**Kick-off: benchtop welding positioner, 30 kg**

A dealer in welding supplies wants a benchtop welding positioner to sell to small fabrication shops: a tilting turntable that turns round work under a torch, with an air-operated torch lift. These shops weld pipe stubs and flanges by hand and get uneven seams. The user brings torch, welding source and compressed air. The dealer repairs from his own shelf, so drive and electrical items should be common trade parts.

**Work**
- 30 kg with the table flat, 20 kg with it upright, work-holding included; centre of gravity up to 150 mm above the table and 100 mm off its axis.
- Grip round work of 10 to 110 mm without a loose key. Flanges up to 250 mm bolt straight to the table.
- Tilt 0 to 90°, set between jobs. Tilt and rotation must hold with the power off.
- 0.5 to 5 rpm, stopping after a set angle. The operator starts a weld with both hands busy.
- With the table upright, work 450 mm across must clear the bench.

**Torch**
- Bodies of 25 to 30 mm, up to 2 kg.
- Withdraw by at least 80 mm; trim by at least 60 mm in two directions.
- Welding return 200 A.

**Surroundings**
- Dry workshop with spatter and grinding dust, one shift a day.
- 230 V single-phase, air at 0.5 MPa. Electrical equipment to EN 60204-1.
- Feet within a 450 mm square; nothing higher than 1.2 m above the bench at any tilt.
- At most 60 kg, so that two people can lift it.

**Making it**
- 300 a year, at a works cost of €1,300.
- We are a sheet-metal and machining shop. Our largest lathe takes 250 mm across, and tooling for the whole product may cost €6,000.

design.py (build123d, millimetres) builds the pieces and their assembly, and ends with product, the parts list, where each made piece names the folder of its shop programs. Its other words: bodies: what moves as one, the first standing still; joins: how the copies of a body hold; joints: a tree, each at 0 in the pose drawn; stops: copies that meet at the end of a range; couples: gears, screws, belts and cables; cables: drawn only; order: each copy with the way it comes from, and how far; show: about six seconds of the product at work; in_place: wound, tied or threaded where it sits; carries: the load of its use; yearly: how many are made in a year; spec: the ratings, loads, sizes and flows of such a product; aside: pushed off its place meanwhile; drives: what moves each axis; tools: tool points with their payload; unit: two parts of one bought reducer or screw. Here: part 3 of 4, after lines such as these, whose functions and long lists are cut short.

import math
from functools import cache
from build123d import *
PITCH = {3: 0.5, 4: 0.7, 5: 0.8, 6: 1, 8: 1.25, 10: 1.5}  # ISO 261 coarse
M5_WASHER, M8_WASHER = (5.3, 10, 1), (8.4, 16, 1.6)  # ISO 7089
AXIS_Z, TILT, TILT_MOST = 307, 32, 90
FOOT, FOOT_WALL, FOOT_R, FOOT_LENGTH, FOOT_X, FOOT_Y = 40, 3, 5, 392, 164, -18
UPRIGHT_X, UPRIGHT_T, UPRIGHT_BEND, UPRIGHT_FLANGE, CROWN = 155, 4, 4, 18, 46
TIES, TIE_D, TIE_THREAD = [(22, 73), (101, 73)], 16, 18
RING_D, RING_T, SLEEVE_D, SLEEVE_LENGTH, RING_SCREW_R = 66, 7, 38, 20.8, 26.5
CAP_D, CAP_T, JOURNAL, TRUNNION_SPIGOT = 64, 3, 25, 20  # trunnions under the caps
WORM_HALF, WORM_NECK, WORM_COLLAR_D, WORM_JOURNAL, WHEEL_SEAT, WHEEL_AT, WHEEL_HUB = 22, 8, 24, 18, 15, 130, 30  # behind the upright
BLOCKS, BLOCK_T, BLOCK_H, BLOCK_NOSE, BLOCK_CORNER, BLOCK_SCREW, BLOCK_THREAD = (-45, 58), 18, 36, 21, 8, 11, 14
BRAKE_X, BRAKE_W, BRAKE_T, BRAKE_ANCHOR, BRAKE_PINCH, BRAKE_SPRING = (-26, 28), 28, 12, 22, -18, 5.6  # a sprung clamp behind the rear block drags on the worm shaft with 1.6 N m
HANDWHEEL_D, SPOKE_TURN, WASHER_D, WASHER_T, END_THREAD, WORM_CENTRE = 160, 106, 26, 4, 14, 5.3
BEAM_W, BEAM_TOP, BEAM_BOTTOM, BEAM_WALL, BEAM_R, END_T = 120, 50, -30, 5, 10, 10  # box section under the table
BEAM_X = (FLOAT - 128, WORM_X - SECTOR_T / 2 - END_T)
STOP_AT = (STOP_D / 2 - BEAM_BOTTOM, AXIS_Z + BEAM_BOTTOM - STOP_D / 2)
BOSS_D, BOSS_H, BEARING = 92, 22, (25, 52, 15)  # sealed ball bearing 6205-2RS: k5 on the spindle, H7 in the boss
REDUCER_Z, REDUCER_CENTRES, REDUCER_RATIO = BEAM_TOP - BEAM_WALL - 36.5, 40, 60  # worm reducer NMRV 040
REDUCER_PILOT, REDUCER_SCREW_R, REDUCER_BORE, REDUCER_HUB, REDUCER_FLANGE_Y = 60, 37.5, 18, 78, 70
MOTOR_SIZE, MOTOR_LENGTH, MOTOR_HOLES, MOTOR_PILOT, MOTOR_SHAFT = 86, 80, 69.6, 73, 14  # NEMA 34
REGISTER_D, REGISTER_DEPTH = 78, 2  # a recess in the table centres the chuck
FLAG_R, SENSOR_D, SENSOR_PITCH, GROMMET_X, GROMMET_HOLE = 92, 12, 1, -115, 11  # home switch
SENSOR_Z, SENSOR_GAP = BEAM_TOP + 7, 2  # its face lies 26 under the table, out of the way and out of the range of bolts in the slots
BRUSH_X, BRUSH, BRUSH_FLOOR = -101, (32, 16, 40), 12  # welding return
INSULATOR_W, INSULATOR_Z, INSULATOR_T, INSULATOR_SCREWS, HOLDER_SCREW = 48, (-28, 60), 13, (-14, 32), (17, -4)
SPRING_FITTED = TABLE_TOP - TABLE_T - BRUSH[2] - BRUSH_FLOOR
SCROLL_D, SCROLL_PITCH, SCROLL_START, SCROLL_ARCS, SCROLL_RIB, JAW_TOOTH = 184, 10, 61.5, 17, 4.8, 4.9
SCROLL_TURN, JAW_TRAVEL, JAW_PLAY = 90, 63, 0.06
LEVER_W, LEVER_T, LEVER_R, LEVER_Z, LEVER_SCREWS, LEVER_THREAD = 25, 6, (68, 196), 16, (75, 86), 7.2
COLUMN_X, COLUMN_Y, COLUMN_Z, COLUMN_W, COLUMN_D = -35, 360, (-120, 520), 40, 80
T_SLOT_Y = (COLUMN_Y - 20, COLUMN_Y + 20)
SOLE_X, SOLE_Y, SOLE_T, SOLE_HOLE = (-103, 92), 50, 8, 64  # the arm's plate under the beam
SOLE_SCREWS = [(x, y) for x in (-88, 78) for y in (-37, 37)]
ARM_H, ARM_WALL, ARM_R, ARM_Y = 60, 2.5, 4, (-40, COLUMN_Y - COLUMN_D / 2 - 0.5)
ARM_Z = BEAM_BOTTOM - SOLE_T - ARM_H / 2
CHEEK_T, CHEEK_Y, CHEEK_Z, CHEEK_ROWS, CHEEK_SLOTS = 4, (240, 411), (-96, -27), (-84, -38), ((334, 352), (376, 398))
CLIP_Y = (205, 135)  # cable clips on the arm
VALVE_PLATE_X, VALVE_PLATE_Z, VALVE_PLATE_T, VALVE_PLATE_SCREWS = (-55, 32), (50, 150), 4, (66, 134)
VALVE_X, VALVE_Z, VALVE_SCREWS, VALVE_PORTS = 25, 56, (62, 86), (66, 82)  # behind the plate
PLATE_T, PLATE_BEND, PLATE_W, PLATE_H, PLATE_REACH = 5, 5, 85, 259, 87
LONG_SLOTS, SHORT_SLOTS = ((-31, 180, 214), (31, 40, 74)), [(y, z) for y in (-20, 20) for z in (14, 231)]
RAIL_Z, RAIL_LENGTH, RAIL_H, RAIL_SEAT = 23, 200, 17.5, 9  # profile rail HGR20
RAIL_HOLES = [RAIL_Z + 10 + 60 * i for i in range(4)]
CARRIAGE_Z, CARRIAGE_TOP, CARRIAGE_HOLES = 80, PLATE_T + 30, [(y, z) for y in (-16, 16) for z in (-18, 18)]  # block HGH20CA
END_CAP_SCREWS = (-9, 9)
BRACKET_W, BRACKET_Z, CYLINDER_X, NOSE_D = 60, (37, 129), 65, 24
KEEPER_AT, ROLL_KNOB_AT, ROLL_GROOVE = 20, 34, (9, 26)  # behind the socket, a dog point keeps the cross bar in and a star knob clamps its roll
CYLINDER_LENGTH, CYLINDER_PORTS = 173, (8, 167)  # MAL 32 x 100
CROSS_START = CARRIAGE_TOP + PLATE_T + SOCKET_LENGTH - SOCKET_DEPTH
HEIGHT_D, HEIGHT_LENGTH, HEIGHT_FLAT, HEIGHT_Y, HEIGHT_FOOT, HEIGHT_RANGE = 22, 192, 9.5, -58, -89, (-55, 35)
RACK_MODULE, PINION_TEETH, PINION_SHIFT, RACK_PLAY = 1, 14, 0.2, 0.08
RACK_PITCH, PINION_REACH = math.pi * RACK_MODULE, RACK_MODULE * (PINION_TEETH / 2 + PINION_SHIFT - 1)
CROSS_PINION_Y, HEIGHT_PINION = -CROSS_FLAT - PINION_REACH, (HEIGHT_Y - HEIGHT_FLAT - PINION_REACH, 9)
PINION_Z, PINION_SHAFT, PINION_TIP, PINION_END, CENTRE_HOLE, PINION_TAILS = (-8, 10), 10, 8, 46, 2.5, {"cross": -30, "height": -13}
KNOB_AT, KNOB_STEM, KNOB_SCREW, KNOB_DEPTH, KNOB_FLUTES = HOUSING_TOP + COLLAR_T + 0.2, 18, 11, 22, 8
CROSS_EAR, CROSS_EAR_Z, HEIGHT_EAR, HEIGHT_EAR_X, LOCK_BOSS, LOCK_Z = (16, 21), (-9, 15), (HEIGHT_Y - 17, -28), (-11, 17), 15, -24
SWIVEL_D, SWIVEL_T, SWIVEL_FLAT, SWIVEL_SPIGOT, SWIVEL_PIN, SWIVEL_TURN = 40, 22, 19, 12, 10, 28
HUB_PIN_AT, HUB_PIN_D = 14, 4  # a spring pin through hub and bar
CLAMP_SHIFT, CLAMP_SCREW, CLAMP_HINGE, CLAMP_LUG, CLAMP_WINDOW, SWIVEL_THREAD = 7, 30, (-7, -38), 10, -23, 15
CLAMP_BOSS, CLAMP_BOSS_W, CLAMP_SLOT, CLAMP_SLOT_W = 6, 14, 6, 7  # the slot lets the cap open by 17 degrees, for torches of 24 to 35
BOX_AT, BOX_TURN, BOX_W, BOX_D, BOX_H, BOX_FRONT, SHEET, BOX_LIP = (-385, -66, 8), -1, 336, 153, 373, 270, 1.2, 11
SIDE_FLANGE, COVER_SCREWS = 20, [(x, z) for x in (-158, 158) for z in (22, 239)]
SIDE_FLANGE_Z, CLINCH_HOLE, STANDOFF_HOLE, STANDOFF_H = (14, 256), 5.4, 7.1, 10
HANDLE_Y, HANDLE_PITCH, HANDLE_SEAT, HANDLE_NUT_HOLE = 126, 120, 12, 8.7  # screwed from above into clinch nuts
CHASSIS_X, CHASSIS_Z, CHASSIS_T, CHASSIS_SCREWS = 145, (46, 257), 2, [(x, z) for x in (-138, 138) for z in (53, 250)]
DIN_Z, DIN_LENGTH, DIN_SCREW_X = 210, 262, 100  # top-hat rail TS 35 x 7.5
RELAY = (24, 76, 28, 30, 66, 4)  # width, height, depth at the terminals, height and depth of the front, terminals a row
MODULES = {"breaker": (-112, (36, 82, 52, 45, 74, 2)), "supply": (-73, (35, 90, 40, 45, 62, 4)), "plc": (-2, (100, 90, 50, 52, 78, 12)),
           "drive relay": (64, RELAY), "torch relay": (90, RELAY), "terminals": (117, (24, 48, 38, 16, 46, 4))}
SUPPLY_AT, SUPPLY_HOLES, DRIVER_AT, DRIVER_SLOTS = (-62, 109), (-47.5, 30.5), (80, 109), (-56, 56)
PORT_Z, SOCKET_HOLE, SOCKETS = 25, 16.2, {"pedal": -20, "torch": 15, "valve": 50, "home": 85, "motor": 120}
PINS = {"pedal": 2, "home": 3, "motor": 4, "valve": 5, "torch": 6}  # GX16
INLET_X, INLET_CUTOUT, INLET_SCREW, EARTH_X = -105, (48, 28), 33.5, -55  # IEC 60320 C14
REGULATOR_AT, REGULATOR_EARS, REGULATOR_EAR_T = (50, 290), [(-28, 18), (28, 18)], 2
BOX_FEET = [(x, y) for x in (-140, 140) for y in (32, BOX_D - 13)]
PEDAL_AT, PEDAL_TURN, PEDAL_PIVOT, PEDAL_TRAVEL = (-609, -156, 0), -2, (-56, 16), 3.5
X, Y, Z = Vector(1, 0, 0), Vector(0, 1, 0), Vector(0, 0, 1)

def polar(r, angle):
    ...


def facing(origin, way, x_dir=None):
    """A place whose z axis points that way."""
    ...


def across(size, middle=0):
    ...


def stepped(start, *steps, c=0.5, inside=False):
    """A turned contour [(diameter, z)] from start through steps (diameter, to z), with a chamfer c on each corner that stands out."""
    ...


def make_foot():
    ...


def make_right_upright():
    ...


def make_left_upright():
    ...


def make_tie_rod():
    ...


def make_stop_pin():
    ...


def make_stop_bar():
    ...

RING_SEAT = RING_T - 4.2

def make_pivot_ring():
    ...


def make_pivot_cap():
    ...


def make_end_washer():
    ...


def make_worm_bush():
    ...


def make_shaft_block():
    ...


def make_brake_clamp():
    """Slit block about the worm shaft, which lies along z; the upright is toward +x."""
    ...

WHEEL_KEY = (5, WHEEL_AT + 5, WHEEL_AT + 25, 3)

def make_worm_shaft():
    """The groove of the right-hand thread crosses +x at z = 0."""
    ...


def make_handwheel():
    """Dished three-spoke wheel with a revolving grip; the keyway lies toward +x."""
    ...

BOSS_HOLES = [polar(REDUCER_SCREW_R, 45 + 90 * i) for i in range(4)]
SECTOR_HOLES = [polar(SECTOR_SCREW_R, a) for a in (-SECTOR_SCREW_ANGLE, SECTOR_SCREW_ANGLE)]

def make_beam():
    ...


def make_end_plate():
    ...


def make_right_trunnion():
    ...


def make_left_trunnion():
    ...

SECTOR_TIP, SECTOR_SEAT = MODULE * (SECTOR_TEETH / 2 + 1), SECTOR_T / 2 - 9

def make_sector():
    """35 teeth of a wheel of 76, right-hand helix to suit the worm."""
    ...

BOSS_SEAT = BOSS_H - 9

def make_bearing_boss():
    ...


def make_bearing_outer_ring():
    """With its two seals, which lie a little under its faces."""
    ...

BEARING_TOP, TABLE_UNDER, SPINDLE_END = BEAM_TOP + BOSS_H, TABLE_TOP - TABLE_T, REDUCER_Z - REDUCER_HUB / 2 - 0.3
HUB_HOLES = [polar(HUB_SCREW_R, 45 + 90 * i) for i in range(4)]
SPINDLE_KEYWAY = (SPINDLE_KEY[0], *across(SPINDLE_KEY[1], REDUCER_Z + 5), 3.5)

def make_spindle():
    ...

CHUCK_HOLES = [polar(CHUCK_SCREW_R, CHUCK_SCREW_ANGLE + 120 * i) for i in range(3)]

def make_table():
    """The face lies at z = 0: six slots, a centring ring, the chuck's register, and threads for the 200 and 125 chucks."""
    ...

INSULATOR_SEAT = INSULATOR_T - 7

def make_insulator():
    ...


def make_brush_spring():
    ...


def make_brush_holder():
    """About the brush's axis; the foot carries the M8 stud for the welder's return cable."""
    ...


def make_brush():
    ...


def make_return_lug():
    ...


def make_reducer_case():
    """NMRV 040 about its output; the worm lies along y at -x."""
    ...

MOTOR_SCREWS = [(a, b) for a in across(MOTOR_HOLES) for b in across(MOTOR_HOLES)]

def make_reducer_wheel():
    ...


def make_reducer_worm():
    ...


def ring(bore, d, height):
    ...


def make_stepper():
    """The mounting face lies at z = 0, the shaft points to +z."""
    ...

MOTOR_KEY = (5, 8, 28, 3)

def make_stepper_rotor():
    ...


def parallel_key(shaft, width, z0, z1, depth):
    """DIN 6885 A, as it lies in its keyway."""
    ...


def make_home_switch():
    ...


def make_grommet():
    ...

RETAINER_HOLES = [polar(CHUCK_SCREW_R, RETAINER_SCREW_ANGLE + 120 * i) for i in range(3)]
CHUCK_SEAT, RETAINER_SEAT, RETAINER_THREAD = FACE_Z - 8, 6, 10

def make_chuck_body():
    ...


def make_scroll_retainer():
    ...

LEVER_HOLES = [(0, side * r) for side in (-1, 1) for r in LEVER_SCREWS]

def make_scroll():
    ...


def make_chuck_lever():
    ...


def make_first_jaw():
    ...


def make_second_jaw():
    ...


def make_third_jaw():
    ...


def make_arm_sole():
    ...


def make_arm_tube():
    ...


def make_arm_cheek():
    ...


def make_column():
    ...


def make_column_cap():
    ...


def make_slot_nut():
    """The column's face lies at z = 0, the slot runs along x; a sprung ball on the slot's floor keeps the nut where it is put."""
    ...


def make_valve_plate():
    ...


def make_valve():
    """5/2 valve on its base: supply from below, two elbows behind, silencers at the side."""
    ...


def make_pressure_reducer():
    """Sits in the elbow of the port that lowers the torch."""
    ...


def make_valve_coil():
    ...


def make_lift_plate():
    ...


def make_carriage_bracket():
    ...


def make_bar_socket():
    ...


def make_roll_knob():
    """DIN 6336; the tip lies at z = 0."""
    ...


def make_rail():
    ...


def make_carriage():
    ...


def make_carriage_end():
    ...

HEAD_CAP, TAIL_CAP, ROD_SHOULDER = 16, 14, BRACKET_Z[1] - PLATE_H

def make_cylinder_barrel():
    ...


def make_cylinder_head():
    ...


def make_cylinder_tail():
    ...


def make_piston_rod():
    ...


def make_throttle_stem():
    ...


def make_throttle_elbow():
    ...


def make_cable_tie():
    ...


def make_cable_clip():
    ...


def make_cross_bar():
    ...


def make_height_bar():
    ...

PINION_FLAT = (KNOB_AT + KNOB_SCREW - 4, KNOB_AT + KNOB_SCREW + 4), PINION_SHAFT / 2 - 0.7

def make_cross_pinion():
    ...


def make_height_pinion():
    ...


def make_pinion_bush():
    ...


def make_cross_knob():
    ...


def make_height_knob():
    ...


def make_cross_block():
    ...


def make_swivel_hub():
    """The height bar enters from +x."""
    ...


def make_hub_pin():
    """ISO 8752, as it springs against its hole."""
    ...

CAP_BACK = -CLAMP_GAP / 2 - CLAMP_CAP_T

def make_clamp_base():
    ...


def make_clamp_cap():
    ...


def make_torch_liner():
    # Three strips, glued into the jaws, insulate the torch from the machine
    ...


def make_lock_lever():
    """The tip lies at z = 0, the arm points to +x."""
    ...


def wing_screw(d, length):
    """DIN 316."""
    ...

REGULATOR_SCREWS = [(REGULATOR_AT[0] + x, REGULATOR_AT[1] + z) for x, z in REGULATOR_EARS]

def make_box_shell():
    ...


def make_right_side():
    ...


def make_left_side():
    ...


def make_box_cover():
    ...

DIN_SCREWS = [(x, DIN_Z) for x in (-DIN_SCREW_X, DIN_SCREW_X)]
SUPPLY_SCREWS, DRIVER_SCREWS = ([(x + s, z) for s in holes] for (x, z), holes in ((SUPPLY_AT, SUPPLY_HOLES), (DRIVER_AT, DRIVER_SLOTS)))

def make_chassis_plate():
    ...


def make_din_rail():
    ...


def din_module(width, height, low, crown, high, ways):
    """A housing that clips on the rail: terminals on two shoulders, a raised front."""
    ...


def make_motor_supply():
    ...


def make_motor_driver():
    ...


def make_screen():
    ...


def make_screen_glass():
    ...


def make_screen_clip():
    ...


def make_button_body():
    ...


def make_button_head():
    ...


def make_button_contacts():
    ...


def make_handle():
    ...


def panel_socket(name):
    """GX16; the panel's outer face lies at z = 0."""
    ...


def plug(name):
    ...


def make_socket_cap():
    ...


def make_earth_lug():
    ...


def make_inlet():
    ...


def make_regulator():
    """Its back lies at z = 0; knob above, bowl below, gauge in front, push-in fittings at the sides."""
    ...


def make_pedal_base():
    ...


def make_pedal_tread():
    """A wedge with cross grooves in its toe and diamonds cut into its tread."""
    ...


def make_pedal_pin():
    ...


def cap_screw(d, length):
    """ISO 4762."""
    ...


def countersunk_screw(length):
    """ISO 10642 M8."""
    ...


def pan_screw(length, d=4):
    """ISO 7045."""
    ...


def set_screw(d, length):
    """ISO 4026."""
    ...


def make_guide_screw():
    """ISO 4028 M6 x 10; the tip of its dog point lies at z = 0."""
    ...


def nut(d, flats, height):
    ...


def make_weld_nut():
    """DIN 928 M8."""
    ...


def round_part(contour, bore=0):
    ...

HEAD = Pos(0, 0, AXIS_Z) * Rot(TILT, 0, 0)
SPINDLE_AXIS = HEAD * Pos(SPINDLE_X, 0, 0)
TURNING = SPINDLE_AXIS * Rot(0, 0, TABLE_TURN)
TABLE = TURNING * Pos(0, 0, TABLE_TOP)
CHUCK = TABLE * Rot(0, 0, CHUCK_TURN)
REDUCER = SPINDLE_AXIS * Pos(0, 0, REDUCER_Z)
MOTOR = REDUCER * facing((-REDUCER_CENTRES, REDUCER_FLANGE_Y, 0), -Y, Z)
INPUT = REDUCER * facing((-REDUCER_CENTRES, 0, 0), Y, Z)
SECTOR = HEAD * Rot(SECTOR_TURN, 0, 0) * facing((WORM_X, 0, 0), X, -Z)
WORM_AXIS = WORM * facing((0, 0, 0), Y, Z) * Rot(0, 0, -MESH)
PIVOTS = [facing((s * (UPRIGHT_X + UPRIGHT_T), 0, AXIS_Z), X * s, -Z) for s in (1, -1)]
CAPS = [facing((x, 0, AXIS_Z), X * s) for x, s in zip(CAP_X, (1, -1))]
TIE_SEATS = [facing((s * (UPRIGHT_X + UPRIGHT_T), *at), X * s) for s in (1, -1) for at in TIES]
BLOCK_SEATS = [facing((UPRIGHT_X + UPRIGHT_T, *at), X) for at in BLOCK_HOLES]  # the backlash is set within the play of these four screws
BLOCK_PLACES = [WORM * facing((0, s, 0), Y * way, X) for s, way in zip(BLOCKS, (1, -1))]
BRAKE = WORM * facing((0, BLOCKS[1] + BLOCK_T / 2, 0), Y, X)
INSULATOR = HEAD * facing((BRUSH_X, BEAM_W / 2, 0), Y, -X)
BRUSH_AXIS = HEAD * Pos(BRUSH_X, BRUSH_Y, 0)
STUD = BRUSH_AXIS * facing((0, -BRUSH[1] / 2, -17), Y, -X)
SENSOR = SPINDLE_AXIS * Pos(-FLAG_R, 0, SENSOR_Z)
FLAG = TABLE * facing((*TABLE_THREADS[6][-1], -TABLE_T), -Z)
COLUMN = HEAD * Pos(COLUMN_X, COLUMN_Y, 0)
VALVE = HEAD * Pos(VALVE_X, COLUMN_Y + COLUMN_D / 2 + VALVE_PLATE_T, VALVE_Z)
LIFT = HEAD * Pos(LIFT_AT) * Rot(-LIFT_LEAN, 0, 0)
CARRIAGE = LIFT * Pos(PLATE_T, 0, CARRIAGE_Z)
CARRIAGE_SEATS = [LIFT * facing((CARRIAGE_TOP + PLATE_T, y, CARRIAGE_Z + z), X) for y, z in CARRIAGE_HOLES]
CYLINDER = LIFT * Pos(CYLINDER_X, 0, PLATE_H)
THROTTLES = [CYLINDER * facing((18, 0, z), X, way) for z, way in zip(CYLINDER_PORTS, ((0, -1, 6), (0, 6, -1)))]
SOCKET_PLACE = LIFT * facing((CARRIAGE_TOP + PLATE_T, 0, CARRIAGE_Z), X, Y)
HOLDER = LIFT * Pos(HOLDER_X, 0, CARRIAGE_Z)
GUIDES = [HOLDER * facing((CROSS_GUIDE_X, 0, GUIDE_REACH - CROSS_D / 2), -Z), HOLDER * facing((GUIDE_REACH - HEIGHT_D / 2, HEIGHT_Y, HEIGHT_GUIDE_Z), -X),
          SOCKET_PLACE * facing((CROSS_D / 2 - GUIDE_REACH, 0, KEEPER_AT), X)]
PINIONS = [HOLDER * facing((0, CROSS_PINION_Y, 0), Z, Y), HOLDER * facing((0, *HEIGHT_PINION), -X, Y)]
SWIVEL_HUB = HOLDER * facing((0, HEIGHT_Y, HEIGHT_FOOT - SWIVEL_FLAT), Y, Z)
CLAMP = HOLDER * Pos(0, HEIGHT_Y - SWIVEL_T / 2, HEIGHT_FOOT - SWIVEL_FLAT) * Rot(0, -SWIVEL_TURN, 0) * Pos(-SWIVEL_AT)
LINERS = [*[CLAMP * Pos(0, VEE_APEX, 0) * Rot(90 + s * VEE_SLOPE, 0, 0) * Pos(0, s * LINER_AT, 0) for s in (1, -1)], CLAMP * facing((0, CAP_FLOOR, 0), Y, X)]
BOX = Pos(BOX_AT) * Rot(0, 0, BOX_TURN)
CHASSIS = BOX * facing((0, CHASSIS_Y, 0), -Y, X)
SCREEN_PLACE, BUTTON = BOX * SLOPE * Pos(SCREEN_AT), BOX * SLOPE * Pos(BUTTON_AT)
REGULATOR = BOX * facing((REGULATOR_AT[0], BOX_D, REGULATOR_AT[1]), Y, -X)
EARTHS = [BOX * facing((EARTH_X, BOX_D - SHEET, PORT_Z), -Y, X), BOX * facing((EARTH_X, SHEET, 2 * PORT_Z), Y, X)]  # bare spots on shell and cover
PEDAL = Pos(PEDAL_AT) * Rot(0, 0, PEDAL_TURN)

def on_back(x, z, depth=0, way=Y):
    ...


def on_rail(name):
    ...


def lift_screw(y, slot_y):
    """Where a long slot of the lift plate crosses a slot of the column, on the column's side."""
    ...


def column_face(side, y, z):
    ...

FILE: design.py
LIFT_FIXINGS = [column_face(1, *lift_screw(y, slot_y)) for (y, *_), slot_y in zip(LONG_SLOTS, T_SLOT_Y[::-1])]
CHEEK_FIXINGS = [column_face(1, T_SLOT_Y[0], CHEEK_ROWS[1])] + [column_face(-1, y, z) for y in T_SLOT_Y for z in CHEEK_ROWS]
VALVE_FIXINGS = [COLUMN * facing((0, COLUMN_D / 2, z), Y, Z) for z in VALVE_PLATE_SCREWS]
TIE_PLACES = [LIFT * facing((131, 44, 404), (5, 4, -8), (4, -5, 0)), LIFT * facing((96, 141, 121), (-8, 3, -7), (3, 8, 0))]
CLIPS = [HEAD * facing((COLUMN_X - COLUMN_W / 2, y, ARM_Z), -X, Y) for y in CLIP_Y]

if __name__ == "__main__":
    foot, tie_rod, pivot_ring, pivot_cap, block, bush = make_foot(), make_tie_rod(), make_pivot_ring(), make_pivot_cap(), make_shaft_block(), make_worm_bush()
    end_plate, end_washer, lever, cheek, slot_nut, carriage_end = make_end_plate(), make_end_washer(), make_chuck_lever(), make_arm_cheek(), make_slot_nut(), make_carriage_end()
    stem, elbow, tie, pinion_bush, wing, clip = make_throttle_stem(), make_throttle_elbow(), make_cable_tie(), make_pinion_bush(), wing_screw(6, 25), make_screen_clip()
    output_bearing, output_seal, relay = ring(30.02, 55, 13), ring(29.2, 40.4, 7), din_module(*RELAY)
    guide_screw, knob_screw, clinch, standoff = make_guide_screw(), set_screw(4, 5), round_part([(5.4, -0.9), (5.4, 0), (7.9, 0), (7.9, 2)], 4), ring(4, STANDOFF_HOLE, STANDOFF_H)
    liner, washer, small_washer, socket_nut, rubber_foot = make_torch_liner(), ring(*M8_WASHER), ring(*M5_WASHER), nut(16, 19, 3), round_part([(16.8, -8), (20, 0)])
    handle_nut = round_part([(HANDLE_NUT_HOLE, -0.9), (HANDLE_NUT_HOLE, 0), (11, 0), (11, 4)], 6)
    cable_clip, weld_nut, earth_lug, lock_washer, earth_nut = make_cable_clip(), make_weld_nut(), make_earth_lug(), ring(4.3, 8, 0.5), nut(4, 7, 3.2)
    assembly = Compound(children=[
        *[Pos(s * FOOT_X, FOOT_Y, FOOT / 2) * foot for s in (1, -1)],  # Foot
        Pos(UPRIGHT_X, 0, 0) * make_right_upright(),  # Right upright-1
        Pos(-UPRIGHT_X, 0, 0) * make_left_upright(),  # Left upright-1
        *[facing((-UPRIGHT_X, *at), X) * tie_rod for at in TIES],  # Tie rod
        *[place * washer for place in TIE_SEATS + BLOCK_SEATS],  # Washer
        *[place * Pos(0, 0, M8_WASHER[2]) * cap_screw(8, 20) for place in TIE_SEATS],  # Tie rod screw
        *[place * pivot_ring for place in PIVOTS],  # Pivot ring
        *[place * Pos(*polar(RING_SCREW_R, 120 * i), RING_SEAT) * cap_screw(4, 8) for place in PIVOTS for i in range(3)],  # Ring screw
        *[place * pivot_cap for place in CAPS],  # Pivot cap
        *[place * Pos(0, 0, CAP_T) * cap_screw(8, 16) for place in CAPS],  # Cap screw, thread lock
        facing((-UPRIGHT_X - UPRIGHT_T, *STOP_AT), X) * make_stop_pin(),  # Stop pin-1
        *[place * block for place in BLOCK_PLACES],  # Shaft block
        *[place * Pos(0, 0, BLOCK_T / 2) * bush for place in BLOCK_PLACES],  # Worm bush
        *[place * Pos(0, 0, M8_WASHER[2]) * cap_screw(8, 16) for place in BLOCK_SEATS],  # Block screw
        BRAKE * make_brake_clamp(),  # Brake clamp-1
        BRAKE * Pos(BRAKE_ANCHOR, 0, BRAKE_T) * cap_screw(5, 20),  # Brake clamp screw-1
        BRAKE * facing((BRAKE_PINCH, -BRAKE_W / 2, BRAKE_T / 2), -Y) * cap_screw(5, 40),  # Brake spring screw-1
        BRAKE * facing((BRAKE_PINCH, BRAKE_W / 2, BRAKE_T / 2), Y) * ring(5.2, 10, BRAKE_SPRING),  # Brake spring-1
        BRAKE * facing((BRAKE_PINCH, BRAKE_W / 2 + BRAKE_SPRING, BRAKE_T / 2), Y) * nut(5, 8, 4.7),  # Brake nut, thread lock-1
        WORM_AXIS * make_worm_shaft(),  # Worm shaft-1
        WORM_AXIS * parallel_key(WHEEL_SEAT, *WHEEL_KEY),  # Handwheel key-1
        WORM_AXIS * Pos(0, 0, WHEEL_AT) * make_handwheel(),  # Handwheel-1
        WORM_AXIS * Pos(0, 0, WHEEL_AT + WHEEL_HUB) * end_washer,  # End washer-1
        WORM_AXIS * Pos(0, 0, WHEEL_AT + WHEEL_HUB + WASHER_T) * cap_screw(6, 16),  # End screw, thread lock-1
        HEAD * make_beam(),  # Beam-1
        *[HEAD * facing((x, 0, 0), X, Y) * end_plate for x in (BEAM_X[1], BEAM_X[0] - END_T)],  # End plate
        HEAD * facing((BEAM_X[1] + END_T, 0, 0), X) * make_right_trunnion(),  # Right trunnion-1
        HEAD * facing((BEAM_X[0] - END_T, 0, 0), -X) * make_left_trunnion(),  # Left trunnion-1
        HEAD * Pos(BEAM_X[0] - END_T, 0, BEAM_BOTTOM) * make_stop_bar(),  # Stop bar-1
        *[HEAD * Pos(*at, BEAM_BOTTOM + BEAM_WALL) * weld_nut for at in SOLE_SCREWS],  # Weld nut
        SECTOR * make_sector(),  # Worm sector-1
        *[SECTOR * Pos(*at, SECTOR_SEAT) * cap_screw(8, 25) for at in SECTOR_HOLES],  # Sector screw
        SPINDLE_AXIS * Pos(0, 0, BEAM_TOP) * make_bearing_boss(),  # Bearing boss-1
        *[SPINDLE_AXIS * Pos(*at, BEAM_TOP + BOSS_SEAT) * cap_screw(6, 25) for at in BOSS_HOLES],  # Boss screw
        SPINDLE_AXIS * Pos(0, 0, BEARING_TOP - BEARING[2]) * make_bearing_outer_ring(),  # Spindle bearing outer ring-1
        SPINDLE_AXIS * Pos(0, 0, BEARING_TOP - BEARING[2]) * ring(BEARING[0], 33.6, BEARING[2]),  # Spindle bearing inner ring-1
        REDUCER * make_reducer_case(),  # Reducer case-1
        *[REDUCER * Pos(0, 0, z) * output_bearing for z in (-29, 16)],  # Reducer bearing
        *[REDUCER * Pos(0, 0, z) * output_seal for z in (-38, 31)],  # Reducer seal
        TURNING * Pos(0, 0, REDUCER_Z) * make_reducer_wheel(),  # Reducer wheel-1
        INPUT * make_reducer_worm(),  # Reducer worm-1
        MOTOR * make_stepper(),  # Stepper motor-1
        MOTOR * make_stepper_rotor(),  # Stepper rotor-1
        MOTOR * parallel_key(MOTOR_SHAFT, *MOTOR_KEY),  # Motor key-1
        *[MOTOR * facing((*at, -10), -Z) * cap_screw(6, 16) for at in MOTOR_SCREWS],  # Motor screw
        TURNING * make_spindle(),  # Spindle-1
        TURNING * parallel_key(REDUCER_BORE, *SPINDLE_KEYWAY),  # Spindle key-1
        TURNING * facing((0, 0, SPINDLE_END), -Z) * end_washer,  # End washer-2
        TURNING * facing((0, 0, SPINDLE_END - WASHER_T), -Z) * cap_screw(6, 16),  # End screw, thread lock-2
        TABLE * make_table(),  # Table-1
        *[TABLE * Pos(*at, -REGISTER_DEPTH) * screw for screw in [countersunk_screw(16)] for at in HUB_HOLES],  # Table screw
        FLAG * Pos(0, 0, TABLE_UNDER - SENSOR_Z - SENSOR_GAP - 6) * cap_screw(6, 25),  # Home flag screw-1
        FLAG * nut(6, 10, 5.2),  # Home flag nut-1
        SENSOR * make_home_switch(),  # Home switch-1
        SPINDLE_AXIS * Pos(-FLAG_R, 0, BEAM_TOP) * nut(SENSOR_D, 18, 6),  # Home switch nut-1
        HEAD * Pos(GROMMET_X, 0, BEAM_BOTTOM) * make_grommet(),  # Grommet-1
        INSULATOR * make_insulator(),  # Insulator-1
        *[INSULATOR * Pos(0, y, INSULATOR_SEAT) * cap_screw(5, 12) for y in INSULATOR_SCREWS],  # Insulator screw
        BRUSH_AXIS * make_brush_holder(),  # Brush holder-1
        *[INSULATOR * Pos(s * HOLDER_SCREW[0], HOLDER_SCREW[1], INSULATOR_T + 3) * cap_screw(5, 14) for s in (-1, 1)],  # Holder screw
        BRUSH_AXIS * Pos(0, 0, BRUSH_FLOOR) * make_brush_spring(),  # Brush spring-1
        BRUSH_AXIS * Pos(0, 0, BRUSH_FLOOR + SPRING_FITTED) * make_brush(),  # Brush-1
        STUD * make_return_lug(),  # Return lug-1
        STUD * Pos(0, 0, 3) * nut(8, 13, 6.8),  # Return nut-1
        CHUCK * make_chuck_body(),  # Chuck body-1
        CHUCK * make_scroll_retainer(),  # Scroll retainer-1
        *[CHUCK * facing((*at, RETAINER_SEAT), -Z) * cap_screw(5, 16) for at in RETAINER_HOLES],  # Retainer screw
        *[CHUCK * Pos(*at, CHUCK_SEAT) * cap_screw(8, 40) for at in CHUCK_HOLES],  # Chuck screw
        CHUCK * make_scroll(),  # Scroll-1
        *[CHUCK * Rot(0, 0, s * SCROLL_TURN) * Pos(0, 0, LEVER_Z - LEVER_T) * lever for s in (1, -1)],  # Chuck lever
        *[CHUCK * facing((*at, LEVER_Z - LEVER_T), -Z) * cap_screw(5, 12) for at in LEVER_HOLES],  # Lever screw
        CHUCK * make_first_jaw(),  # First jaw-1
        CHUCK * Rot(0, 0, 120) * make_second_jaw(),  # Second jaw-1
        CHUCK * Rot(0, 0, 240) * make_third_jaw(),  # Third jaw-1

        HEAD * Pos(0, 0, BEAM_BOTTOM - SOLE_T) * make_arm_sole(),  # Arm sole-1
        *[HEAD * facing((*at, BEAM_BOTTOM - SOLE_T), -Z) * cap_screw(8, 20) for at in SOLE_SCREWS],  # Sole screw, thread lock
        HEAD * Pos(COLUMN_X, ARM_Y[0], ARM_Z) * make_arm_tube(),  # Arm tube-1
        *[HEAD * facing((COLUMN_X + x, 0, 0), X, Y) * cheek for x in (COLUMN_W / 2, -COLUMN_W / 2 - CHEEK_T)],  # Arm cheek
        COLUMN * Pos(0, 0, COLUMN_Z[0]) * make_column(),  # Column-1
        COLUMN * Pos(0, 0, COLUMN_Z[1]) * make_column_cap(),  # Column cap-1
        *[place * slot_nut for place in CHEEK_FIXINGS + LIFT_FIXINGS + VALVE_FIXINGS],  # Slot nut
        *[place * Pos(0, 0, CHEEK_T) * cap_screw(8, 14) for place in CHEEK_FIXINGS],  # Cheek screw
        *[place * Pos(0, 0, PLATE_T) * cap_screw(8, 16) for place in LIFT_FIXINGS],  # Lift plate screw
        *[place * Pos(0, 0, VALVE_PLATE_T) * cap_screw(8, 14) for place in VALVE_FIXINGS],  # Valve plate screw
        HEAD * facing((0, COLUMN_Y + COLUMN_D / 2 + VALVE_PLATE_T, 0), -Y, X) * make_valve_plate(),  # Valve plate-1
        VALVE * make_valve(),  # Air valve-1
        VALVE * Pos(0, 0, 98) * make_valve_coil(),  # Valve coil-1
        VALVE * facing((0, 54, VALVE_PORTS[0]), Y) * make_pressure_reducer(),  # Pressure reducer-1
        *[VALVE * facing((0, -VALVE_PLATE_T, z), -Y) * pan_screw(12) for z in VALVE_SCREWS],  # Valve screw
        LIFT * make_lift_plate(),  # Lift plate-1
        LIFT * Pos(PLATE_T, 0, RAIL_Z) * make_rail(),  # Rail-1
        *[LIFT * facing((PLATE_T + RAIL_SEAT, 0, z), X) * cap_screw(5, 14) for z in RAIL_HOLES],  # Rail screw
        CARRIAGE * make_carriage(),  # Carriage block-1
        *[CARRIAGE * facing((0, 0, s * 25.25), Z * s, X) * carriage_end for s in (1, -1)],  # Carriage end cap
        *[CARRIAGE * facing((24, y, s * 36.25), Z * s) * pan_screw(16, 3) for s in (1, -1) for y in END_CAP_SCREWS],  # End cap screw
        LIFT * make_carriage_bracket(),  # Carriage bracket-1
        *[place * small_washer for place in CARRIAGE_SEATS],  # Carriage washer
        *[place * Pos(0, 0, M5_WASHER[2]) * cap_screw(5, 12) for place in CARRIAGE_SEATS],  # Carriage screw
        SOCKET_PLACE * make_bar_socket(),  # Bar socket-1
        SOCKET_PLACE * facing((ROLL_GROOVE[1] / 2, 0, ROLL_KNOB_AT), X) * make_roll_knob(),  # Roll knob-1
        CYLINDER * Pos(0, 0, HEAD_CAP) * make_cylinder_barrel(),  # Cylinder barrel-1
        CYLINDER * make_cylinder_head(),  # Cylinder head-1
        CYLINDER * make_cylinder_tail(),  # Cylinder tail-1
        CYLINDER * make_piston_rod(),  # Piston rod-1
        CYLINDER * Pos(0, 0, -PLATE_T - 8) * nut(NOSE_D, 32, 8),  # Nose nut-1
        CYLINDER * Pos(0, 0, ROD_SHOULDER - PLATE_T - 5) * nut(10, 16, 5),  # Rod nut, thread lock-1
        *[place * stem for place in THROTTLES],  # Throttle stem
        *[place * elbow for place in THROTTLES],  # Throttle elbow
        *[place * tie for place in TIE_PLACES],  # Cable tie
        *[place * cable_clip for place in CLIPS],  # Cable clip
        LIFT * facing((CROSS_START, 0, CARRIAGE_Z), X, -Z) * make_cross_bar(),  # Cross bar-1
        HOLDER * make_cross_block(),  # Cross block-1
        HOLDER * Pos(0, HEIGHT_Y, HEIGHT_FOOT) * make_height_bar(),  # Height bar-1
        PINIONS[0] * make_cross_pinion(),  # Cross pinion-1
        PINIONS[1] * make_height_pinion(),  # Height pinion-1
        *[place * pinion_bush for place in PINIONS],  # Pinion bush
        PINIONS[0] * Pos(0, 0, KNOB_AT) * make_cross_knob(),  # Cross knob-1
        PINIONS[1] * Pos(0, 0, KNOB_AT) * make_height_knob(),  # Height knob-1
        *[place * facing((0, PINION_FLAT[1] + 5, KNOB_AT + KNOB_SCREW), Y) * knob_screw for place in PINIONS],  # Knob set screw
        *[place * guide_screw for place in GUIDES],  # Guide screw
        HOLDER * facing((*CROSS_EAR, CROSS_EAR_Z[1]), Z, (1, 2, 0)) * wing,  # Wing screw-1
        HOLDER * facing((HEIGHT_EAR_X[1], *HEIGHT_EAR), X, (0, 1, 3)) * wing,  # Wing screw-2
        CLAMP * facing((0, CAP_BACK - CLAMP_BOSS, CLAMP_SCREW), -Y, (1, 0, -1)) * wing_screw(6, 50),  # Clamp screw-1
        HOLDER * facing(((PINION_TIP - 0.05) / 2, CROSS_PINION_Y, LOCK_Z), X, (0, 2, -5)) * make_lock_lever(),  # Lock lever-1
        SWIVEL_HUB * make_swivel_hub(),  # Swivel hub-1
        SWIVEL_HUB * Pos(HUB_PIN_AT, 0, 0) * make_hub_pin(),  # Hub pin-1
        SWIVEL_HUB * Pos(0, 0, SWIVEL_T / 2) * Rot(0, 0, -20) * wing_screw(8, 35),  # Swivel screw-1
        CLAMP * make_clamp_base(),  # Clamp base-1
        CLAMP * make_clamp_cap(),  # Clamp cap-1
        CLAMP * facing((-16, *CLAMP_HINGE), X) * round_part(stepped(0, (4, 32), c=0.4)),  # Clamp pin-1
        *[place * liner for place in LINERS],  # Torch liner
        BOX * make_box_shell(),  # Box shell-1
        BOX * Pos(BOX_W / 2, 0, 0) * make_right_side(),  # Right side-1
        BOX * Pos(-BOX_W / 2, 0, 0) * make_left_side(),  # Left side-1
        BOX * facing((0, SHEET, 0), -Y, X) * make_box_cover(),  # Box cover-1
        *[BOX * facing((x, 2 * SHEET, z), Y) * clinch for x, z in COVER_SCREWS],  # Clinch nut
        *[on_back(INLET_X + s * INLET_SCREW, PORT_Z, SHEET, -Y) * clinch for s in (-1, 1)],  # Clinch nut
        *[CHASSIS * facing((*at, -CHASSIS_T), -Z) * clinch for at in DIN_SCREWS + DRIVER_SCREWS],  # Clinch nut
        *[on_back(*at, SHEET, -Y) * clinch for at in REGULATOR_SCREWS],  # Clinch nut
        *[BOX * facing((x, 0, z), -Y) * pan_screw(8) for x, z in COVER_SCREWS],  # Cover screw
        *[on_back(*at, 0, -Y) * standoff for at in CHASSIS_SCREWS],  # Standoff
        on_back(EARTH_X, PORT_Z, 0, -Y) * round_part([(4, 0), (4, 11.5), (3.1, 12)]),  # Earth stud-1
        EARTHS[1] * round_part([(7, 0), (7, 1), (4, 1), (4, 9.5), (3.1, 10)]),  # Cover stud-1
        EARTHS[0] * earth_lug,  # Earth lug-1
        EARTHS[0] * Pos(0, 0, 1) * Rot(0, 0, -90) * earth_lug,  # Earth lug-2
        EARTHS[1] * Pos(0, 0, 1) * earth_lug,  # Earth lug-3
        *[place * Pos(0, 0, 2) * lock_washer for place in EARTHS],  # Toothed lock washer
        *[place * Pos(0, 0, 2.5) * earth_nut for place in EARTHS],  # Earth nut
        *[BOX * Pos(at) * rubber_foot for at in BOX_FEET],  # Rubber foot
        BOX * Pos(0, HANDLE_Y, BOX_H) * make_handle(),  # Handle-1
        *[BOX * facing((x, HANDLE_Y, BOX_H - SHEET), -Z) * handle_nut for x in across(HANDLE_PITCH)],  # Handle nut
        *[BOX * Pos(x, HANDLE_Y, BOX_H + HANDLE_SEAT) * cap_screw(6, 20) for x in across(HANDLE_PITCH)],  # Handle screw
        SCREEN_PLACE * make_screen(),  # Touchscreen-1
        SCREEN_PLACE * make_screen_glass(),  # Touchscreen glass-1
        *[SCREEN_PLACE * Rot(0, 0, a) * clip for a in (0, 180)],  # Screen clip
        BUTTON * make_button_body(),  # Stop button body-1
        BUTTON * make_button_head(),  # Stop button head-1
        BUTTON * Pos(0, 0, -SHEET) * make_button_contacts(),  # Stop contact block-1
        CHASSIS * Pos(0, 0, -CHASSIS_T) * make_chassis_plate(),  # Chassis plate-1
        *[CHASSIS * Pos(at) * pan_screw(8) for at in CHASSIS_SCREWS],  # Chassis screw
        CHASSIS * Pos(0, DIN_Z) * make_din_rail(),  # DIN rail-1
        *[CHASSIS * Pos(*at, 1) * pan_screw(8) for at in DIN_SCREWS],  # DIN rail screw
        on_rail("breaker") * din_module(*MODULES["breaker"][1]),  # Circuit breaker-1
        on_rail("supply") * din_module(*MODULES["supply"][1]),  # Control supply-1
        on_rail("plc") * din_module(*MODULES["plc"][1]),  # PLC-1
        on_rail("drive relay") * relay,  # Relay-1
        on_rail("torch relay") * relay,  # Relay-2
        on_rail("terminals") * din_module(*MODULES["terminals"][1]),  # Terminal block-1
        CHASSIS * Pos(SUPPLY_AT) * make_motor_supply(),  # Motor supply-1
        CHASSIS * Pos(DRIVER_AT) * make_motor_driver(),  # Stepper driver-1
        *[CHASSIS * facing((*at, -CHASSIS_T), -Z) * pan_screw(5, 3) for at in SUPPLY_SCREWS],  # Supply screw
        *[CHASSIS * Pos(*at, 4) * pan_screw(8) for at in DRIVER_SCREWS],  # Driver screw
        on_back(SOCKETS["pedal"], PORT_Z) * panel_socket("pedal"),  # Pedal socket-1
        on_back(SOCKETS["torch"], PORT_Z) * panel_socket("torch"),  # Torch socket-1
        on_back(SOCKETS["valve"], PORT_Z) * panel_socket("valve"),  # Valve socket-1
        on_back(SOCKETS["home"], PORT_Z) * panel_socket("home"),  # Home socket-1
        on_back(SOCKETS["motor"], PORT_Z) * panel_socket("motor"),  # Motor socket-1
        *[on_back(x, PORT_Z, SHEET, -Y) * socket_nut for x in SOCKETS.values()],  # Socket nut
        on_back(SOCKETS["pedal"], PORT_Z) * plug("pedal"),  # Pedal plug-1
        on_back(SOCKETS["valve"], PORT_Z) * plug("valve"),  # Valve plug-1
        on_back(SOCKETS["home"], PORT_Z) * plug("home"),  # Home plug-1
        on_back(SOCKETS["motor"], PORT_Z) * plug("motor"),  # Motor plug-1
        on_back(SOCKETS["torch"], PORT_Z) * make_socket_cap(),  # Socket cap-1
        on_back(INLET_X, PORT_Z) * make_inlet(),  # Mains inlet-1
        *[on_back(INLET_X + s * INLET_SCREW, PORT_Z, -3) * pan_screw(8) for s in (-1, 1)],  # Inlet screw
        REGULATOR * make_regulator(),  # Air regulator-1
        *[on_back(*at, -REGULATOR_EAR_T) * pan_screw(8) for at in REGULATOR_SCREWS],  # Regulator screw
        PEDAL * make_pedal_base(),  # Pedal base-1
        PEDAL * make_pedal_tread(),  # Pedal tread-1
        PEDAL * facing((0, *PEDAL_PIVOT), X) * make_pedal_pin(),  # Pedal pin-1
    ])


# ---------------------------------------------------------------- product
def at(place, *point):
    return [round(v, 3) for v in (place * Pos(*point)).position] if point else at(place, 0, 0, 0)


def way(place, direction):
    return [round(v, 6) for v in ((place * Pos(Vector(direction).normalized())).position - place.position)]


def some(name, *numbers):
    """Copies of a piece: some("Foot", 2) gives the first two, some("Foot", 3, 4) the third to the fourth."""
    return [f"{name}-{i}" for i in range(numbers[0] if len(numbers) > 1 else 1, numbers[-1] + 1)]


def one(*names):
    return [f"{name}-1" for name in names]


def thread(d, start, end, male=False, pitch=None):
    return {"male": male, "d": d, "pitch": pitch or PITCH[d], "from": list(start), "to": list(end)}


def unit(name, material, finish, grams, *threads):
    return {"bought": name, "material": material, "finish": finish, "grams": grams, **({"threads": list(threads)} if threads else {})}


def put(copies, place=None, direction=None, travel=60):
    copies = [copies] if isinstance(copies, str) else copies
    return {"put": copies, **({"from": way(place, direction), "travel": travel} if place else {})}


def led(copies, place, *moves):
    """Comes in by several straight moves, given from its place outward."""
    return {"put": [copies] if isinstance(copies, str) else copies, "path": [[round(v * Vector(move).length, 3) for v in way(place, move)] for move in moves]}


def group(name, *steps):
    return {"group": name, "steps": list(steps)}


def joint(name, kind, on, moves, place, axis, **more):
    return {"name": name, "type": kind, "on": on, "moves": moves, "at": at(place), "axis": way(place, axis), **more}


def lead(body, place, *points):
    """Points of a cable on a body, in a place's coordinates."""
    return [(body, (place * Pos(point)).position) for point in points]


def cable(d, finish, *leads):
    """At each point the cable runs between its two chords, and leans to the shorter."""
    bodies, points = zip(*[point for part in leads for point in part])
    chords = [(b - a) / (b - a).dot(b - a) for a, b in zip(points, points[1:])]
    ways = [chords[0], *[a + b for a, b in zip(chords, chords[1:])], chords[-1]]
    return {"d": d, "finish": finish, "through": [[body, at(WORLD, *point), way(WORLD, along)] for body, point, along in zip(bodies, points, ways)]}


def terminal(name, number, row):
    """A terminal of a module on the rail, in the upper (1) or the lower row (-1), and the wire's way out of it."""
    x, (width, height, low, crown, high, ways) = MODULES[name]
    x, z = x + width * ((number + 0.5) / ways - 0.5), DIN_Z + row * (height + crown) / 4
    return lead("frame", CHASSIS, (x, z, low - 2), (x, z, low + 10), (x, z, high + 6))


def unit_terminal(unit_at, x, z, height):
    return lead("frame", CHASSIS * Pos(unit_at), (x, z, height), (x, z, height + 10), (x, z, 60))


def port(x, z, depth):
    return lead("frame", on_back(x, z, depth, -Y), (0, 0, 0), (0, 0, 10), (0, 0, 30))


def plug_end(name):
    return lead("frame", on_back(SOCKETS[name], PORT_Z), (0, 0, 62), (0, 0, 48), (0, 0, 36))


def wire(d, colour, start, end, depth):
    """A wire in the box, which arches out from the chassis plate to a depth."""
    middle = (CHASSIS.inverse() * Pos((start[-1][1] + end[-1][1]) / 2)).position
    return cable(d, f"{colour} plastic", start, lead("frame", CHASSIS, (middle.X, middle.Y, depth)), end[::-1])


WORLD = Location()
BLUE, BOX_BLUE, BLACK, PLATED, CAST = "#0b4cc2 paint", "#0f78e6 paint", "blackened steel", "nickel", "aluminium"
S235, S355, FREE, C45, DC01, IRON, ALLOY = "mild steel S235", "structural steel S355", "free-cutting steel 11SMnPb30", "steel C45", "steel DC01", "cast iron", "aluminium A356"
MADE = {
    "Foot": (S235, BLUE), "Right upright": (S355, BLUE), "Left upright": (S355, BLUE), "Tie rod": (FREE, BLACK), "Stop pin": (S355, BLUE), "Stop bar": (S355, BLUE), "Pivot ring": (IRON, BLACK),
    "Pivot cap": (FREE, "zinc steel"), "Shaft block": (S235, BLACK), "Worm bush": ("phosphor bronze", "bronze"), "Brake clamp": ("phenolic laminate", "#c8861e plastic"), "Worm shaft": (C45, BLACK), "End washer": (FREE, "zinc steel"),
    "Beam": (S235, BLUE), "End plate": (S235, BLUE), "Right trunnion": (S235, "steel"), "Left trunnion": (S235, "steel"), "Worm sector": (C45, BLACK),
    "Bearing boss": (S235, BLACK), "Spindle": (C45, BLACK), "Table": (S235, BLACK), "Insulator": ("phenolic laminate", "#c8861e plastic"), "Brush spring": ("stainless steel 304", "stainless steel"),
    "Chuck body": (IRON, "#0c8f6c paint"), "Scroll retainer": (S235, BLACK), "Scroll": ("alloy steel 42CrMo4", BLACK), "Chuck lever": (S235, BLACK),
    "First jaw": (C45, BLACK), "Second jaw": (C45, BLACK), "Third jaw": (C45, BLACK), "Arm sole": (S235, BLUE), "Arm tube": (S235, BLUE), "Arm cheek": (S235, BLUE),
    "Column": ("aluminium 6063-T6", "aluminium"), "Valve plate": (S235, BLUE), "Lift plate": (S235, BLUE), "Carriage bracket": (S235, BLUE), "Bar socket": (S235, BLUE),
    "Cross bar": (FREE, PLATED), "Height bar": (FREE, PLATED), "Cross block": (ALLOY, CAST), "Cross pinion": (C45, BLACK), "Height pinion": (C45, BLACK),
    "Pinion bush": ("brass C360", "brass"), "Cross knob": ("aluminium 6061-T6", "aluminium"), "Height knob": ("aluminium 6061-T6", "aluminium"),
    "Swivel hub": (FREE, PLATED), "Clamp base": (ALLOY, CAST), "Clamp cap": (ALLOY, CAST), "Torch liner": ("phenolic laminate", "#d9d2c0 plastic"),
    "Box shell": (DC01, BOX_BLUE), "Right side": (DC01, BOX_BLUE), "Left side": (DC01, BOX_BLUE), "Box cover": (DC01, BOX_BLUE), "Chassis plate": ("galvanised steel DX51D", "zinc steel"),
}
BLACK_SCREWS = {
    "ISO4762 M8x14": ["Cheek screw", "Valve plate screw"], "ISO4762 M8x16": ["Cap screw, thread lock", "Block screw", "Lift plate screw"], "ISO4762 M8x20": ["Tie rod screw", "Sole screw, thread lock"],
    "ISO4762 M8x25": ["Sector screw"], "ISO4762 M8x40": ["Chuck screw"], "ISO10642 M8x16": ["Table screw"], "ISO7089 M8": ["Washer"],
    "ISO4762 M6x20": ["Handle screw"], "ISO4762 M6x16": ["End screw, thread lock", "Motor screw"], "ISO4762 M6x25": ["Boss screw", "Home flag screw"], "ISO7089 M5": ["Carriage washer"],
    "ISO4762 M5x12": ["Lever screw", "Insulator screw", "Carriage screw"], "ISO4762 M5x14": ["Rail screw", "Holder screw"], "ISO4762 M5x16": ["Retainer screw"], "ISO4762 M5x20": ["Brake clamp screw"], "ISO4762 M5x40": ["Brake spring screw"], "ISO4762 M4x8": ["Ring screw"],
    "ISO4026 M4x5": ["Knob set screw"],
}
STANDARD = {
    "ISO7045 M4x8": ["Cover screw", "Chassis screw", "DIN rail screw", "Driver screw", "Inlet screw", "Regulator screw"], "ISO7045 M4x12": ["Valve screw"],
    "ISO7045 M3x5": ["Supply screw"], "ISO7045 M3x16": ["End cap screw"],
    "ISO4032 M4": ["Earth nut"], "ISO4032 M5": ["Brake nut, thread lock"], "ISO4032 M6": ["Home flag nut"], "ISO4032 M8": ["Return nut"], "ISO4035 M10x1.25": ["Rod nut, thread lock"], "ISO4035 M12x1": ["Home switch nut"], "ISO2338 4x32": ["Clamp pin"],
    "CLINCH M4": ["Clinch nut"], "CLINCH M6": ["Handle nut"], "STANDOFF M4x10": ["Standoff"], "STUD M4x12": ["Earth stud"], "FOOT 20x8": ["Rubber foot"],
}
MAIN_BEARING, PLUGGED = "sealed ball bearing 6205-2RS", [name for name in PINS if name != "torch"]
GEARBOX, STEPPER = "worm gearbox reducer NMRV 040, 60:1, 45 N m, bore 18", "stepper motor NEMA 34, 86 x 80, 4.5 N m, 4.2 A, 48 V"
AIR_CYLINDER, GUIDE = "air cylinder MAL 32 x 100, bore 32, rod 12, 0.5 MPa", "profile rail HGR20 x 200 with block HGH20CA"
AIR_VALVE, THROTTLE = "5/2 solenoid valve 4V210-08, 24 V 3 W, with fittings and silencers", "exhaust throttle elbow SL8-01, G1/8"
TOUCHSCREEN, STOP_BUTTON, FOOT_SWITCH = "touchscreen 4.3 inch, 24 V 4 W", "emergency stop button 22 mm, twist release", "foot switch CFS-3, spring return, 250 V 10 A"
BOUGHT = {
    "Handwheel": unit("spoked handwheel 160, bored 15 H7 with keyway, revolving grip", IRON, "chrome", 1050),
    "Handwheel key": unit("parallel key DIN 6885 A 5x5x20", C45, "steel", 4), "Motor key": unit("parallel key DIN 6885 A 5x5x20", C45, "steel", 4),
    "Spindle key": unit("parallel key DIN 6885 A 6x6x40", C45, "steel", 11),
    "Brake spring": unit("eight disc springs DIN 2093, 10 x 5.2 x 0.5, with washer M5", "spring steel", BLACK, 2.2),
    "Spindle bearing outer ring": unit(MAIN_BEARING, "bearing steel 100Cr6", "steel", 86), "Spindle bearing inner ring": unit(MAIN_BEARING, "bearing steel 100Cr6", "steel", 42),
    "Reducer case": unit(GEARBOX, "aluminium A380", "aluminium", 1250, *[thread(6, (x, y, 36.5), (x, y, 28.5)) for x, y in BOSS_HOLES],
                         *[thread(6, (a - REDUCER_CENTRES, REDUCER_FLANGE_Y, b), (a - REDUCER_CENTRES, REDUCER_FLANGE_Y - 8, b)) for a, b in MOTOR_SCREWS]),
    "Reducer wheel": unit(GEARBOX, "phosphor bronze", "bronze", 600), "Reducer worm": unit(GEARBOX, "case-hardening steel 16MnCr5", "steel", 220),
    "Reducer bearing": unit(GEARBOX, "bearing steel 100Cr6", "steel", 115), "Reducer seal": unit(GEARBOX, "rubber NBR", "black rubber", 6),
    "Stepper motor": unit(STEPPER, "steel", "black paint", 1550), "Stepper rotor": unit(STEPPER, "steel", "steel", 800),
    "Home switch": unit("inductive proximity home switch M12, 24 V, 4 mm", "brass", "nickel", 30, thread(SENSOR_D, (0, 0, 0), (0, 0, -40), True, SENSOR_PITCH)),
    "Grommet": unit("cable grommet 11 x 5", "rubber", "black rubber", 1),
    "Brush holder": unit("welding return brush holder 32 x 16, 200 A, M8 terminal", "brass", "zinc steel", 190, thread(8, (0, -BRUSH[1] / 2, -17), (0, 22 - BRUSH[1] / 2, -17), True)),
    "Brush": unit("copper-graphite brush 32 x 16 x 40 with two leads, 200 A", "copper", "copper", 110), "Return lug": unit("cable lug 35 mm2, M8", "copper", "copper", 14),
    "Column cap": unit("profile end cap 40 x 80", "PA6", "black plastic", 14), "Slot nut": unit("T-slot nut M8 with spring ball, slot 8", "steel", "zinc steel", 15, thread(8, (0, 0, -0.8), (0, 0, -10.4))),
    "Air valve": unit(AIR_VALVE, "aluminium", "aluminium", 210, *[thread(4, (0, 0, z), (0, 11, z)) for z in VALVE_SCREWS],
                      thread(9.7, (0, 54, VALVE_PORTS[0]), (0, 46, VALVE_PORTS[0]), pitch=0.907)), "Valve coil": unit(AIR_VALVE, "PA6", "black plastic", 70),
    "Pressure reducer": unit("banjo pressure reducer with check valve, G1/8, set to 0.1 MPa", "brass", "brass", 45, thread(9.7, (0, 0, 0), (0, 0, -6), True, 0.907)),
    "Rail": unit(GUIDE, "steel", "steel", 440),
    "Carriage block": unit(GUIDE, "steel", "steel", 270, *[thread(5, (30, y, z), (22.5, y, z)) for y, z in CARRIAGE_HOLES],
                           *[thread(3, (24, y, s * 25.25), (24, y, s * 19)) for y in END_CAP_SCREWS for s in (1, -1)]),
    "Carriage end cap": unit(GUIDE, "acetal (POM)", "#2fd6a4 plastic", 15),
    "Cylinder barrel": unit(AIR_CYLINDER, "aluminium", "aluminium", 105), "Piston rod": unit(AIR_CYLINDER, "steel", "chrome", 190, thread(10, (0, 0, ROD_SHOULDER), (0, 0, ROD_SHOULDER - 22), True, 1.25)),
    "Cylinder head": unit(AIR_CYLINDER, "aluminium", "#3d6478 paint", 85, thread(NOSE_D, (0, 0, 0), (0, 0, -14), True, 2), thread(9.7, (18, 0, CYLINDER_PORTS[0]), (10, 0, CYLINDER_PORTS[0]), pitch=0.907)),
    "Cylinder tail": unit(AIR_CYLINDER, "aluminium", "#3d6478 paint", 80, thread(9.7, (18, 0, CYLINDER_PORTS[1]), (10, 0, CYLINDER_PORTS[1]), pitch=0.907)),
    "Nose nut": unit("cylinder mounting nut M24x2", "steel", "zinc steel", 26, thread(NOSE_D, (0, 0, 0), (0, 0, 8), pitch=2)),
    "Throttle stem": unit(THROTTLE, "brass", "brass", 16, thread(9.7, (0, 0, 0), (0, 0, -6), True, 0.907)), "Throttle elbow": unit(THROTTLE, "PBT", "black plastic", 6),
    "Cable tie": unit("cable tie 3 mm", "PA6", "white plastic", 0.3), "Cable clip": unit("self-adhesive cable clip", "PA6", "black plastic", 1.5),
    "Wing screw": unit("wing screw DIN 316 M6x25", "steel", "zinc steel", 14, thread(6, (0, 0, 0), (0, 0, -25), True)),
    "Clamp screw": unit("wing screw DIN 316 M6x50", "steel", "zinc steel", 19, thread(6, (0, 0, 0), (0, 0, -50), True)),
    "Guide screw": unit("set screw with dog point ISO 4028 M6x10, precoated with thread lock", "steel", BLACK, 1.5, thread(6, (0, 0, 3), (0, 0, 10), True)),
    "Roll knob": unit("star knob DIN 6336, 40 across, with steel stud M8x15", "PA6", "black plastic", 28, thread(8, (0, 0, 0), (0, 0, 15), True)),
    "Hub pin": unit("spring pin ISO 8752 4x20", "spring steel", BLACK, 1.2),
    "Swivel screw": unit("wing screw DIN 316 M8x35", "steel", "zinc steel", 34, thread(8, (0, 0, 0), (0, 0, -35), True)),
    "Lock lever": unit("clamping lever M6 with ball end", "steel", "chrome", 42, thread(6, (0, 0, 0), (0, 0, 16), True)),
    "Handle": unit("bridge handle 120, counterbored for M6", "PA6", "black plastic", 55),
    "Touchscreen": unit(TOUCHSCREEN, "ABS", "#d8dadc plastic", 220), "Touchscreen glass": unit(TOUCHSCREEN, "glass", "#85878a plastic", 25),
    "Screen clip": unit("panel spring clip", "steel", "zinc steel", 5),
    "Stop button body": unit(STOP_BUTTON, "PA6", "#f2b21e plastic", 14, thread(22, (0, 0, 0), (0, 0, -14), True, 1.5)), "Stop button head": unit(STOP_BUTTON, "PA6", "#e8263c plastic", 12),
    "Stop contact block": unit("contact block with mounting collar, 2 NC, 10 A", "PA6", "black plastic", 35, thread(22, (0, 0, 0), (0, 0, -14), pitch=1.5)),
    "DIN rail": unit("top-hat rail TS 35 x 7.5, 262 long", "steel", "zinc steel", 90), "Circuit breaker": unit("circuit breaker, two poles, C10, 230 V 10 A", "PA6", "white plastic", 210),
    "Control supply": unit("DIN rail power supply HDR-30-24, 230 V to 24 V 1.5 A", "PC", "dark grey plastic", 120),
    "PLC": unit("PLC controller, 24 V 5 W, 8 inputs, 6 transistor outputs with step pulses", "ABS", "light grey plastic", 260),
    "Relay": unit("plug-in relay with socket and diode, coil 24 V, 2 x 10 A", "PC", "#d9b36a plastic", 75), "Terminal block": unit("terminal block, 4 x 2.5 mm2, 24 A", "PA6", "grey plastic", 35),
    "Motor supply": unit("enclosed power supply LRS-150-48, 230 V to 48 V 3.3 A", "aluminium", "aluminium", 480, *[thread(3, (x, 0, 0), (x, 0, 4)) for x in SUPPLY_HOLES]),
    "Stepper driver": unit("stepper driver DM556, 20 to 50 V, 5.6 A", "aluminium", "black paint", 280),
    **{f"{name.title()} socket": unit(f"circular panel socket GX16, {pins} pins, keyed, 5 A", "zinc", "nickel", 9, thread(16, (0, 0, 0), (0, 0, -9), True, 1), thread(16, (0, 0, 2), (0, 0, 8), True, 1))
       for name, pins in PINS.items()},
    "Socket nut": unit("panel nut M16x1", "brass", "nickel", 3, thread(16, (0, 0, 0), (0, 0, 3), pitch=1)),
    **{f"{name.title()} plug": unit(f"circular plug GX16, {PINS[name]} poles, keyed, with cable clamp, 5 A", "zinc", "nickel", 18, thread(16, (0, 0, 2), (0, 0, 8), pitch=1)) for name in PLUGGED},
    "Mains inlet": unit("mains inlet IEC C14 with switch, 5 A slow fuse and filter, 230 V", "PA6", "black plastic", 85), "Earth lug": unit("earth ring terminal M4", "copper", "tin", 1.5),
    "Toothed lock washer": unit("toothed lock washer DIN 6798 A 4.3", "steel", "zinc steel", 0.13),
    "Cover stud": unit("weld stud M4x10, ISO 13918", "steel", "copper", 1.2, thread(4, (0, 0, 1), (0, 0, 10), True)),
    "Weld nut": unit("square weld nut DIN 928 M8", "steel", "steel", 7, thread(8, (0, 0, 0), (0, 0, 6.5))),
    "Socket cap": unit("dust cap GX16", "zinc", "nickel", 7, thread(16, (0, 0, 2), (0, 0, 8), pitch=1)),
    "Air regulator": unit("air filter regulator AFR2000 with gauge and bracket, 0.5 MPa", "aluminium", "dark grey paint", 230),
    "Pedal base": unit(FOOT_SWITCH, "aluminium", "#f7b01e paint", 230), "Pedal tread": unit(FOOT_SWITCH, "aluminium", "#f7b01e paint", 170), "Pedal pin": unit(FOOT_SWITCH, "steel", "zinc steel", 12),
}
JAWS = one("First jaw", "Second jaw", "Third jaw")
TILT_RANGE, PINION_FEED, SCROLL_FEED = [-TILT, TILT_MOST - TILT], RACK_PITCH * PINION_TEETH / 360, SCROLL_PITCH / 360
ORANGE, RUBBER = "#ff5a24 plastic", "black rubber"
BLOCK_COPIES = one("Carriage block") + some("Carriage end cap", 2) + some("End cap screw", 4)
REDUCER_COPIES = one("Reducer case", "Reducer wheel", "Reducer worm") + some("Reducer bearing", 2) + some("Reducer seal", 2)

product = {
    "name": "Welding positioner turntable, 30 kg, with pneumatic torch lift",
    "yearly": 300,
    "pieces": {
        **{name: {"folder": name.lower().replace(" ", "_"), "material": material, "finish": finish} for name, (material, finish) in MADE.items()},
        **{name: {"bought": kind, "finish": BLACK} for kind, names in BLACK_SCREWS.items() for name in names},
        **{name: {"bought": kind} for kind, names in STANDARD.items() for name in names},
        **BOUGHT,
    },
    "bodies": {
        "frame": some("Foot", 2),
        "handwheel": one("Worm shaft", "Handwheel key", "Handwheel", "End washer", "End screw, thread lock"),
        "head": one("Beam", "Right trunnion", "Left trunnion", "Stop bar", "Home switch nut", "Worm sector", "Bearing boss", "Spindle bearing outer ring", "Reducer case", "Stepper motor", "Home switch", "Grommet",
                    "Insulator", "Brush holder", "Brush spring", "Brush", "Return lug", "Return nut", "Arm sole", "Arm tube", "Column", "Column cap", "Valve plate", "Air valve", "Valve coil", "Pressure reducer",
                    "Lift plate", "Rail", "Cylinder barrel", "Cylinder head", "Cylinder tail", "Nose nut")
        + [copy for name in ("End plate", "Pivot cap", "Cap screw, thread lock", "Sector screw", "Reducer bearing", "Reducer seal", "Insulator screw", "Holder screw", "Arm cheek", "Lift plate screw",
                             "Valve plate screw", "Valve screw", "Throttle stem", "Throttle elbow", "Cable tie", "Cable clip") for copy in some(name, 2)]
        + some("Weld nut", 4) + some("Boss screw", 4) + some("Motor screw", 4) + some("Sole screw, thread lock", 4) + some("Rail screw", 4) + some("Slot nut", 9) + some("Cheek screw", 5),
        "rotor": one("Stepper rotor", "Motor key", "Reducer worm"),
        "table": one("Table", "Spindle", "Spindle key", "Spindle bearing inner ring", "Reducer wheel", "Home flag screw", "Home flag nut", "Chuck body", "Scroll retainer") + ["End washer-2", "End screw, thread lock-2"]
        + some("Table screw", 4) + some("Retainer screw", 3) + some("Chuck screw", 3),
        "scroll": one("Scroll") + some("Chuck lever", 2) + some("Lever screw", 4),
        **{f"jaw {i + 1}": [copy] for i, copy in enumerate(JAWS)},
        "carriage": one("Carriage block", "Carriage bracket", "Bar socket", "Piston rod", "Rod nut, thread lock", "Roll knob") + some("Carriage end cap", 2) + some("End cap screw", 4) + some("Carriage washer", 4) + some("Carriage screw", 4) + ["Guide screw-3"],
        "cross bar": one("Cross bar"),
        "cross block": one("Cross block", "Lock lever") + some("Pinion bush", 2) + some("Guide screw", 2) + some("Wing screw", 2),
        "cross knob": one("Cross pinion", "Cross knob", "Knob set screw"),
        "height knob": one("Height pinion", "Height knob") + ["Knob set screw-2"],
        "height bar": one("Height bar", "Swivel hub", "Hub pin"),
        "torch clamp": one("Clamp base", "Clamp cap", "Clamp pin", "Clamp screw", "Swivel screw") + some("Torch liner", 3),
        "stop button": one("Stop button head"),
        "pedal": one("Pedal tread"),
    },
